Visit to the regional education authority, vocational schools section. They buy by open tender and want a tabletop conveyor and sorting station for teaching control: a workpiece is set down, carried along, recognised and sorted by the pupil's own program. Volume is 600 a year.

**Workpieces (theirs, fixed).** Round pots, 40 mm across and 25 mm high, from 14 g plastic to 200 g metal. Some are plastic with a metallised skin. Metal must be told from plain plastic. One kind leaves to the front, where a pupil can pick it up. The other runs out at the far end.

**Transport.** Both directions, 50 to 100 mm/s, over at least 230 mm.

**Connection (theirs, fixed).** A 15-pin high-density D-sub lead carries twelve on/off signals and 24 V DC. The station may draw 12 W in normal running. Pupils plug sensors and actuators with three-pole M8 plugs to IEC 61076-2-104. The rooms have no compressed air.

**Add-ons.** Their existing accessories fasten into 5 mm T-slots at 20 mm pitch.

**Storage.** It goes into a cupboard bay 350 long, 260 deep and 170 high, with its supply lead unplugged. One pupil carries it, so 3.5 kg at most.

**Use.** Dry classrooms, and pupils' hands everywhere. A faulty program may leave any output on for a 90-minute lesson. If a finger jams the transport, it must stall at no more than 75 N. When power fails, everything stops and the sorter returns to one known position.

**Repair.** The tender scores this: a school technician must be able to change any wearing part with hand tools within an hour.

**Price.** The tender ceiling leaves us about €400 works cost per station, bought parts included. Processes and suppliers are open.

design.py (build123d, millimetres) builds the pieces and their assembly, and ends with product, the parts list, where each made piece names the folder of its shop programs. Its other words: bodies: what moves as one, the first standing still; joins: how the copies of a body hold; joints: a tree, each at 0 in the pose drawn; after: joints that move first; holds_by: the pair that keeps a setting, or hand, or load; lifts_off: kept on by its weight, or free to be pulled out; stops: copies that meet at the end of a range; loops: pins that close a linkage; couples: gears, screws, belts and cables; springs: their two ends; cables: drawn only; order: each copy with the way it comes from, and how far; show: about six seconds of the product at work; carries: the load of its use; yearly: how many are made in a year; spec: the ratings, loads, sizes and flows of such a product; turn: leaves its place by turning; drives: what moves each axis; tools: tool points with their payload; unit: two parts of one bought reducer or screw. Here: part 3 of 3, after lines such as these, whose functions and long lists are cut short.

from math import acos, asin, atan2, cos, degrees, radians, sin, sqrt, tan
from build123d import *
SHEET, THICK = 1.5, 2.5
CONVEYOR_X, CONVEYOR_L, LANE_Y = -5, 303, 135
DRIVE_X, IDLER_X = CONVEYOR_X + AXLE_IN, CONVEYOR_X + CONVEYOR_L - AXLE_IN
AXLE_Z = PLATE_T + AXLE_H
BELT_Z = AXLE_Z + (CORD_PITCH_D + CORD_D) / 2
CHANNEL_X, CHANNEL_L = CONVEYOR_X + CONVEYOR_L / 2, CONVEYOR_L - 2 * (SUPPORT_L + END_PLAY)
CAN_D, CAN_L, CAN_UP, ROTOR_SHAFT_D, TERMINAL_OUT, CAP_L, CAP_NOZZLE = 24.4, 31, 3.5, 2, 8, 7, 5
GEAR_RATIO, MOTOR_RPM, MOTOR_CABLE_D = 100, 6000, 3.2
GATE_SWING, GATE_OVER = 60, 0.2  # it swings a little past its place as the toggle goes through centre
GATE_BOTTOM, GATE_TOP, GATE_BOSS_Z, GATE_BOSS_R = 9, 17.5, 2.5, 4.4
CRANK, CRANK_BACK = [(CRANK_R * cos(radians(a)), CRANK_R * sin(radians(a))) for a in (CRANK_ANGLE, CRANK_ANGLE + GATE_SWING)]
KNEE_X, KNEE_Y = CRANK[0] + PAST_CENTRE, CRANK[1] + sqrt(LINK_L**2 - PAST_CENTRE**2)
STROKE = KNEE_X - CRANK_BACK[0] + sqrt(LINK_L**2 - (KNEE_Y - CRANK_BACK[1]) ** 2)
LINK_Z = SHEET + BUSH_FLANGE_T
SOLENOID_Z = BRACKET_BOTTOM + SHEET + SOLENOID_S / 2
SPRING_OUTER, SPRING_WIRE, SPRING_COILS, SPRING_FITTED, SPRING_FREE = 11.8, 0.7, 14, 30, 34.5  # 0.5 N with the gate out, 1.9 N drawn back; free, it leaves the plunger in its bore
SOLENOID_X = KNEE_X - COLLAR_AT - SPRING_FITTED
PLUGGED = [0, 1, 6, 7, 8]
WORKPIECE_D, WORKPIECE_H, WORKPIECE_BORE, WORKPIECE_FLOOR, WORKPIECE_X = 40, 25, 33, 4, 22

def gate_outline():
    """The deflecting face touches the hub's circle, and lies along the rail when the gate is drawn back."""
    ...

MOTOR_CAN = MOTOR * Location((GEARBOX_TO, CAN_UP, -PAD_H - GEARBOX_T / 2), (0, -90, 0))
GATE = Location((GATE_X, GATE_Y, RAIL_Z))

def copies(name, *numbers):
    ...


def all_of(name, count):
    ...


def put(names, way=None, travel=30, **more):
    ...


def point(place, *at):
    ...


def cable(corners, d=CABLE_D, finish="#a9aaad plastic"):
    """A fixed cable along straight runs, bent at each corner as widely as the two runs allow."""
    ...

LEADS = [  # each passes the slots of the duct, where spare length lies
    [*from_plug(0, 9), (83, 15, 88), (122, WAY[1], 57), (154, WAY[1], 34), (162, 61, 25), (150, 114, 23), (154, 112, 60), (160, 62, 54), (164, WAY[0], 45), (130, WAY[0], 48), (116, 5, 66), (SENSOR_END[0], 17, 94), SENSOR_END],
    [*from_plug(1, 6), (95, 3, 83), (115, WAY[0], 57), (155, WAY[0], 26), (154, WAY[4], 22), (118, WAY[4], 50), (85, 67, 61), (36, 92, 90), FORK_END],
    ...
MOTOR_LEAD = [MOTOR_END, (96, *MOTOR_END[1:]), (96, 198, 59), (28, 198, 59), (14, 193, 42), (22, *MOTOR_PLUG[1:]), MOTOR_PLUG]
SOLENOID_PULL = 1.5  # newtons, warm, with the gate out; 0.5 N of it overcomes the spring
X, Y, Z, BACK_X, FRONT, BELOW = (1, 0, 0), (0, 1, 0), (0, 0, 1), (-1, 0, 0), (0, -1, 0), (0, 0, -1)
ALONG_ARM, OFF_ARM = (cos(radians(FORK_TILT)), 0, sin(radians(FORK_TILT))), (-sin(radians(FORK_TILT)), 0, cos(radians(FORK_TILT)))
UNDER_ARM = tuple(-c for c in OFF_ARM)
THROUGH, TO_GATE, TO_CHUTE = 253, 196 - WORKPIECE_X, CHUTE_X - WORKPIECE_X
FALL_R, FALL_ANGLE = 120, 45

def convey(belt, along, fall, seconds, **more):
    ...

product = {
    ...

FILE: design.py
    "bodies": {
        "frame": ["Base plate-1"],
        "drive roller": ["Drive roller-1", *all_of("Roller set screw", 2), "Journal pin-1", "Gearbox shaft-1", *all_of("Drive bearing inner ring", 2)],
        "rotor": ["Motor rotor-1"],
        "idler roller": ["Idler roller-1", *all_of("Bearing outer ring", 2)],
        "plunger": ["Plunger-1", "Knee pin-1", "Pivot bush-3"],  # the third bush is the knee's roller
        "link": ["Link-1"],
        "gate": ["Gate-1", *all_of("Pivot bush", 2), "Crank pin-1"],
        "workpiece": ["Workpiece-1"],
    },
    "joins": [
        *[[ring, "Idler roller-1", "press"] for ring in all_of("Bearing outer ring", 2)],
        *[[part, "Gate-1", "press"] for part in (*all_of("Pivot bush", 2), "Crank pin-1")],
        ["Knee pin-1", "Plunger-1", "press"], *[[f"Buffer-{k}", f"Buffer post-{k}", "press"] for k in (1, 2)],
        ["Chute-1", "Chute foot-1", "weld"],  # two spot welds in the lip
        # clinch nuts and standoffs hold by sheet that flows into their knurl and groove
        *[[part, "Belt channel-1", "press"] for part in all_of("Clinch nut", 4) + ["Shelf post-1"]], *[[part, "Gate bracket-1", "press"] for part in copies("Clinch nut", 5, 6) + all_of("Buffer post", 2)],
        *[[part, "Distributor housing-1", "press"] for part in all_of("Light pipe", 12)],
        *[[part, "Distributor housing-1", "glue"] for part in all_of("Label", 13)],
        *[[part, "Distributor board-1", "solder"] for part in all_of("Socket", 12) + ["D-sub-1"]],
        *[[part, "Relay base-1", "press"] for part in all_of("Standoff", 3)],
        *[[part, "Relay board-1", "solder"] for part in all_of("Control connector", 2) + ["Motor connector-1"]],
        ["Duct lid-1", "Duct-1", "snap"],
    ],
    "joints": [
        {"name": "belt", "type": "hinge", "on": "frame", "moves": "drive roller", "at": [DRIVE_X, LANE_Y, AXLE_Z], "axis": Y},
        {"name": "rotor", "type": "hinge", "on": "frame", "moves": "rotor", "at": point(MOTOR_CAN, 0, 0, -CAN_L / 2), "axis": X},
        {"name": "idler", "type": "hinge", "on": "frame", "moves": "idler roller", "at": [IDLER_X, LANE_Y, AXLE_Z], "axis": Y},
        {"name": "solenoid", "type": "slide", "on": "frame", "moves": "plunger", "at": point(GATE, SOLENOID_X, KNEE_Y, SOLENOID_Z), "axis": BACK_X, "range": [0, STROKE]},
        {"name": "link", "type": "hinge", "on": "plunger", "moves": "link", "at": point(GATE, KNEE_X, KNEE_Y, LINK_Z + THICK / 2), "axis": Z},
        {"name": "gate", "type": "hinge", "on": "frame", "moves": "gate", "at": point(GATE, 0, 0, GATE_BOTTOM), "axis": Z, "range": [-GATE_OVER, GATE_SWING]},
        {"name": "carry", "type": "turn-slide", "on": "frame", "moves": "workpiece", "at": [WORKPIECE_X, LANE_Y, BELT_Z - FALL_R], "axis": X, "range": {"slide": [0, THROUGH], "turn": [0, FALL_ANGLE]},
         "after": {"solenoid": STROKE, "carry.slide": TO_CHUTE}, "lifts_off": True, "holds_by": "load"},
    ],
    "loops": [{"between": ["link", "gate"], "at": point(GATE, *CRANK, LINK_Z + THICK / 2), "axis": Z}],
    "stops": [{"joint": "solenoid", "at": 0, "between": ["Pivot bush-3", "Buffer-1"]}, {"joint": "solenoid", "at": STROKE, "between": ["Gate-1", "Buffer-2"]}],
    "couples": [
        {"follows": "rotor", "drive": "belt", "ratio": GEAR_RATIO, "between": ["Motor rotor-1", "Gearbox shaft-1"], "unit": True},
        {"follows": "idler", "drive": "belt", "between": ["Idler roller-1", "Drive roller-1"], "belt": "Belt-1"},
    ],
    "tools": [{"on": "Belt-1", "at": [CHANNEL_X, LANE_Y, BELT_Z], "payload_kg": 0.2}],
    "carries": [{"on": ["Belt channel-1"], "newtons": 2}],
    "springs": [{"copy": "Return spring-1", "from": ["frame", point(GATE, SOLENOID_X, KNEE_Y, SOLENOID_Z)], "to": ["plunger", point(GATE, SOLENOID_X + SPRING_FITTED, KNEE_Y, SOLENOID_Z)]}],
    "drives": [
        {"joint": "belt", "by": ["Gearbox-1", "Gearbox shaft-1"], "rated": 0.2, "peak": 0.6, "speed": 6 * MOTOR_RPM / GEAR_RATIO, "brake": False},
        {"joint": "solenoid", "by": ["Solenoid-1", "Plunger-1"], "rated": SOLENOID_PULL, "peak": 12, "speed": 100, "brake": False},
    ],
    # Supply: one rail, 24 V DC, 1.5 A, short-circuit proof, from the PC interface through the D-sub (pin 13 plus, pins 14 and 15 0 V).
    # The distributor's board takes it through a resettable fuse (0.5 A hold, 1 A trip) to pin 1 and pin 3 of every socket; pin 4 of socket n goes to D-sub pin n + 1 and to a lamp.
    # Socket 0, input: inductive sensor, 10 mA, first lead.  Socket 2, input: fork light barrier, 30 mA, second lead.
    # Socket 1, output: solenoid, 0.17 A, third lead.  Socket 3, output: direction relay K2, 27 mA, fourth lead.
    # Socket 5, output: run relay K1, 27 mA, fifth lead, whose pins 1 and 3 also feed the motor (0.16 A at its rated torque, 0.6 A stalled).
    # The motor hangs on the relay board by its two-core lead, behind a resettable fuse (0.2 A hold, 0.4 A trip) that opens in a jam.
    # There is no brake, encoder, fan or stop button:
    # with the 24 V off, K1 drops and the belt stops, but the spring returns the gate only when the lane is clear.
    "cables": [*map(cable, LEADS), cable(MOTOR_LEAD, MOTOR_CABLE_D, "black plastic")],
    "order": [
        put("Base plate-1"),
        put(all_of("Slot nut M4", 9) + all_of("Slot nut M3", 2), X, 310),
        {"group": "plunger", "steps": [put("Plunger-1"), put("Knee pin-1", Z)]},
        {"group": "solenoid", "steps": [put(["Solenoid-1", "Solenoid coil-1"]), put("Return spring-1", X), put("@plunger", X, 60)]},
        {"group": "gate drive", "steps": [
            put("Gate bracket-1"), put(copies("Clinch nut", 5, 6), FRONT), put("Buffer post-1", Z), put("Buffer post-2", BELOW, 12),
            put("Buffer-1", BELOW), put("Buffer-2", Z), put("Buffer screw-1", BELOW), put("Buffer screw-2", Z),
            put("@solenoid", BACK_X, 90), put(all_of("Screw M3x4", 2), BELOW), put("Pivot bush-3", Z), put("Link-1", Z)]},
        {"group": "gate", "steps": [put("Gate-1"), put("Pivot bush-1", BELOW), put("Pivot bush-2", Z), put("Crank pin-1", BELOW)]},
        {"group": "channel", "steps": [
            put("Belt channel-1"), put(copies("Clinch nut", 1, 2), Y, 10), put(copies("Clinch nut", 3, 4), FRONT, 10), put("Shelf post-1", Z, 40),
            put("@gate drive", Y, 40), put("Screw M4x10-3", Z), put("Lock nut-1", BELOW), put("Screw M3x6-4", BELOW), put("@gate", Z, 40),
            put("Hood-1", Y, 45), put(copies("Screw M3x5", 1, 2), Y), put("Pivot pin-1", Z), put("Pivot clip-1", BACK_X, 20),
            put("Sensor clamp-1", Z), put("Screw M4x16-3", Z), put("Nut-3", BELOW), put("Inductive sensor-1", FRONT), put("Sensor set screw-1", Z)]},
        {"group": "drive support", "steps": [
            put("Drive support-1"), put(["Drive bearing inner ring-1", "Drive bearing outer ring-1"], Y, 10), put(["Drive bearing inner ring-2", "Drive bearing outer ring-2"], FRONT, 10),
            *[put([f"Mount rubber-{k}", *copies("Mount stud", 2 * k - 1, 2 * k)], Y) for k in (1, 2)],
            put("End stop-1", BACK_X), put(copies("End washer", 1, 2), Y), put(copies("End screw", 1, 2), Y)]},  # the motor hides these screws later
        {"group": "idler support", "steps": [put("Idler support-1"), put("Axle bush-1", Y, 10), put("Axle bush-2", FRONT, 10)]},
        {"group": "idler", "steps": [
            put("Idler roller-1"), put(["Bearing inner ring-1", "Bearing outer ring-1"], FRONT), put(["Bearing inner ring-2", "Bearing outer ring-2"], Y)]},
        {"group": "motor", "steps": [
            put(["Gearbox-1", "Gearbox shaft-1", "Motor-1", "Motor rotor-1", "Motor cap-1"]), put("Motor plate-1", FRONT), put(all_of("Screw M3x6", 3), FRONT)]},
        {"group": "conveyor", "steps": [
            put("@channel"), put(["Drive roller-1"], BACK_X), put("@idler", X),
            put(all_of("Belt", 2), in_place="threaded"),  # the endless rings are slipped over channel and rollers before the supports close them in
            put("@drive support", BACK_X, 60), put("@idler support", X, 60), put(copies("Tab screw", 1, 2), FRONT), put(copies("Tab screw", 3, 4), Y),
            put("Journal pin-1", FRONT), put("@motor", Y), put(all_of("Roller set screw", 2), Z), put(all_of("Mount nut", 2), Y),
            put("Idler axle-1", FRONT, 60), put("Axle clip-1", Z, 15),
            put("End tray-1", X, 60), put(copies("End washer", 3, 4), FRONT), put(copies("End screw", 3, 4), FRONT),
            put(copies("End washer", 5, 6), Y), put(copies("End screw", 5, 6), Y)]},
        # the conveyor waits in front of its place while the motor's lead and both control leads are plugged in; then the relay cover closes over them
        {"group": "relay board", "steps": [put("Relay board-1"), put([*all_of("Control connector", 2), "Motor connector-1"], Z)]},
        {"group": "relay", "steps": [
            put("Relay base-1"), put(all_of("Standoff", 3), BELOW), put("@relay board", Z), put(copies("Screw M3x5", 3, 4, 5), Z), put("Relay cover-1", Z, 40)]},
        put("@relay", Z), put(copies("Washer", 8, 9), Z, 40), put(copies("Screw M4x10", 1, 2), Z, 45),
        put("@conveyor", Z, 60),
        put(copies("Washer", 1, 2), path=[[0, 0, 2], [-40, 0, 0]]), put(copies("Washer", 3, 4), path=[[0, 0, 2], [40, 0, 0]]),
        put(copies("Screw M4x8", 1, 2), path=[[0, 0, 20], [-40, 0, 0]]), put(copies("Screw M4x8", 3, 4), path=[[0, 0, 20], [40, 0, 0]]),
        {"group": "fork", "steps": [
            put(["Fork sensor-1", *all_of("Fork setting screw", 3)]), put("Fork bracket-1", OFF_ARM), put(copies("Screw M4x16", 1, 2), UNDER_ARM), put(copies("Nut", 1, 2), OFF_ARM)]},
        put("@fork", ALONG_ARM, 60), put("Washer-10", FRONT), put("Fork clamp screw-1", FRONT), put("Jam nut-1", Y, 10),
        {"group": "chute", "steps": [put("Chute foot-1"), put("Chute-1", Z)]},
        put("@chute", FRONT, 60), put("Washer-7", X, 40), put("Screw M4x8-7", path=[[0, 0, 10], [40, 0, 0]]),  # the key passes through the chute's slot
        {"group": "socket board", "steps": [put("Distributor board-1"), put([*all_of("Socket", 12), "D-sub-1"], Z)]},
        {"group": "distributor", "steps": [
            put("Distributor housing-1"), put(all_of("Light pipe", 12), Z), put("@socket board", BELOW), put(all_of("Jack screw", 2), Z),
            put(all_of("Board screw", 3), BELOW), put("Distributor lid-1", BELOW)]},
        put("@distributor", Z), put(all_of("Distributor screw", 2), Z), put(all_of("Label", 13), Z),
        put("Duct-1", FRONT, 120), put(copies("Washer", 5, 6), Z, 45), put(copies("Screw M4x8", 5, 6), Z, 45),
        *[put([f"Plug nut-{k}", f"Plug-{k}"], Z) for k in range(1, len(PLUGGED) + 1)],
        put(["Sensor plug nut-1", "Sensor plug-1"], FRONT),
        put("Duct lid-1", Z, 13),
        put("Workpiece-1", Z, 40),
    ],
    "show": [
        {"move": {"solenoid": STROKE}, "seconds": 0.6},
        {"move": {"solenoid": 0}, "seconds": 0.6},
        {"move": {"solenoid": STROKE}, "seconds": 0.6},
        convey(95, 95, 0, 1.3),
        convey(125, 125, 0, 0.4, solenoid=0),
        convey(TO_GATE, TO_GATE, 0, 0.7),
        convey(TO_GATE + 36, TO_CHUTE - 3, 6.7, 0.5),
        convey(TO_GATE + 50, TO_CHUTE, 8.4, 0.2),
        convey(TO_GATE + 95, TO_CHUTE, FALL_ANGLE, 0.6),
    ],
    "spec": {"grams": 3300, "size": [None, None, 149], "volts": 24, "watts": 12,
             "work": [{"drive": "solenoid", "by": "motor", "out": "gate", "travel": GATE_SWING, "rated": SOLENOID_PULL}],
             "loads": [{"on": "Gate-1", "newtons": 3, "way": X, "at": point(GATE, *gate_outline()[0][:2], GATE_BOTTOM + 3)}]},
}
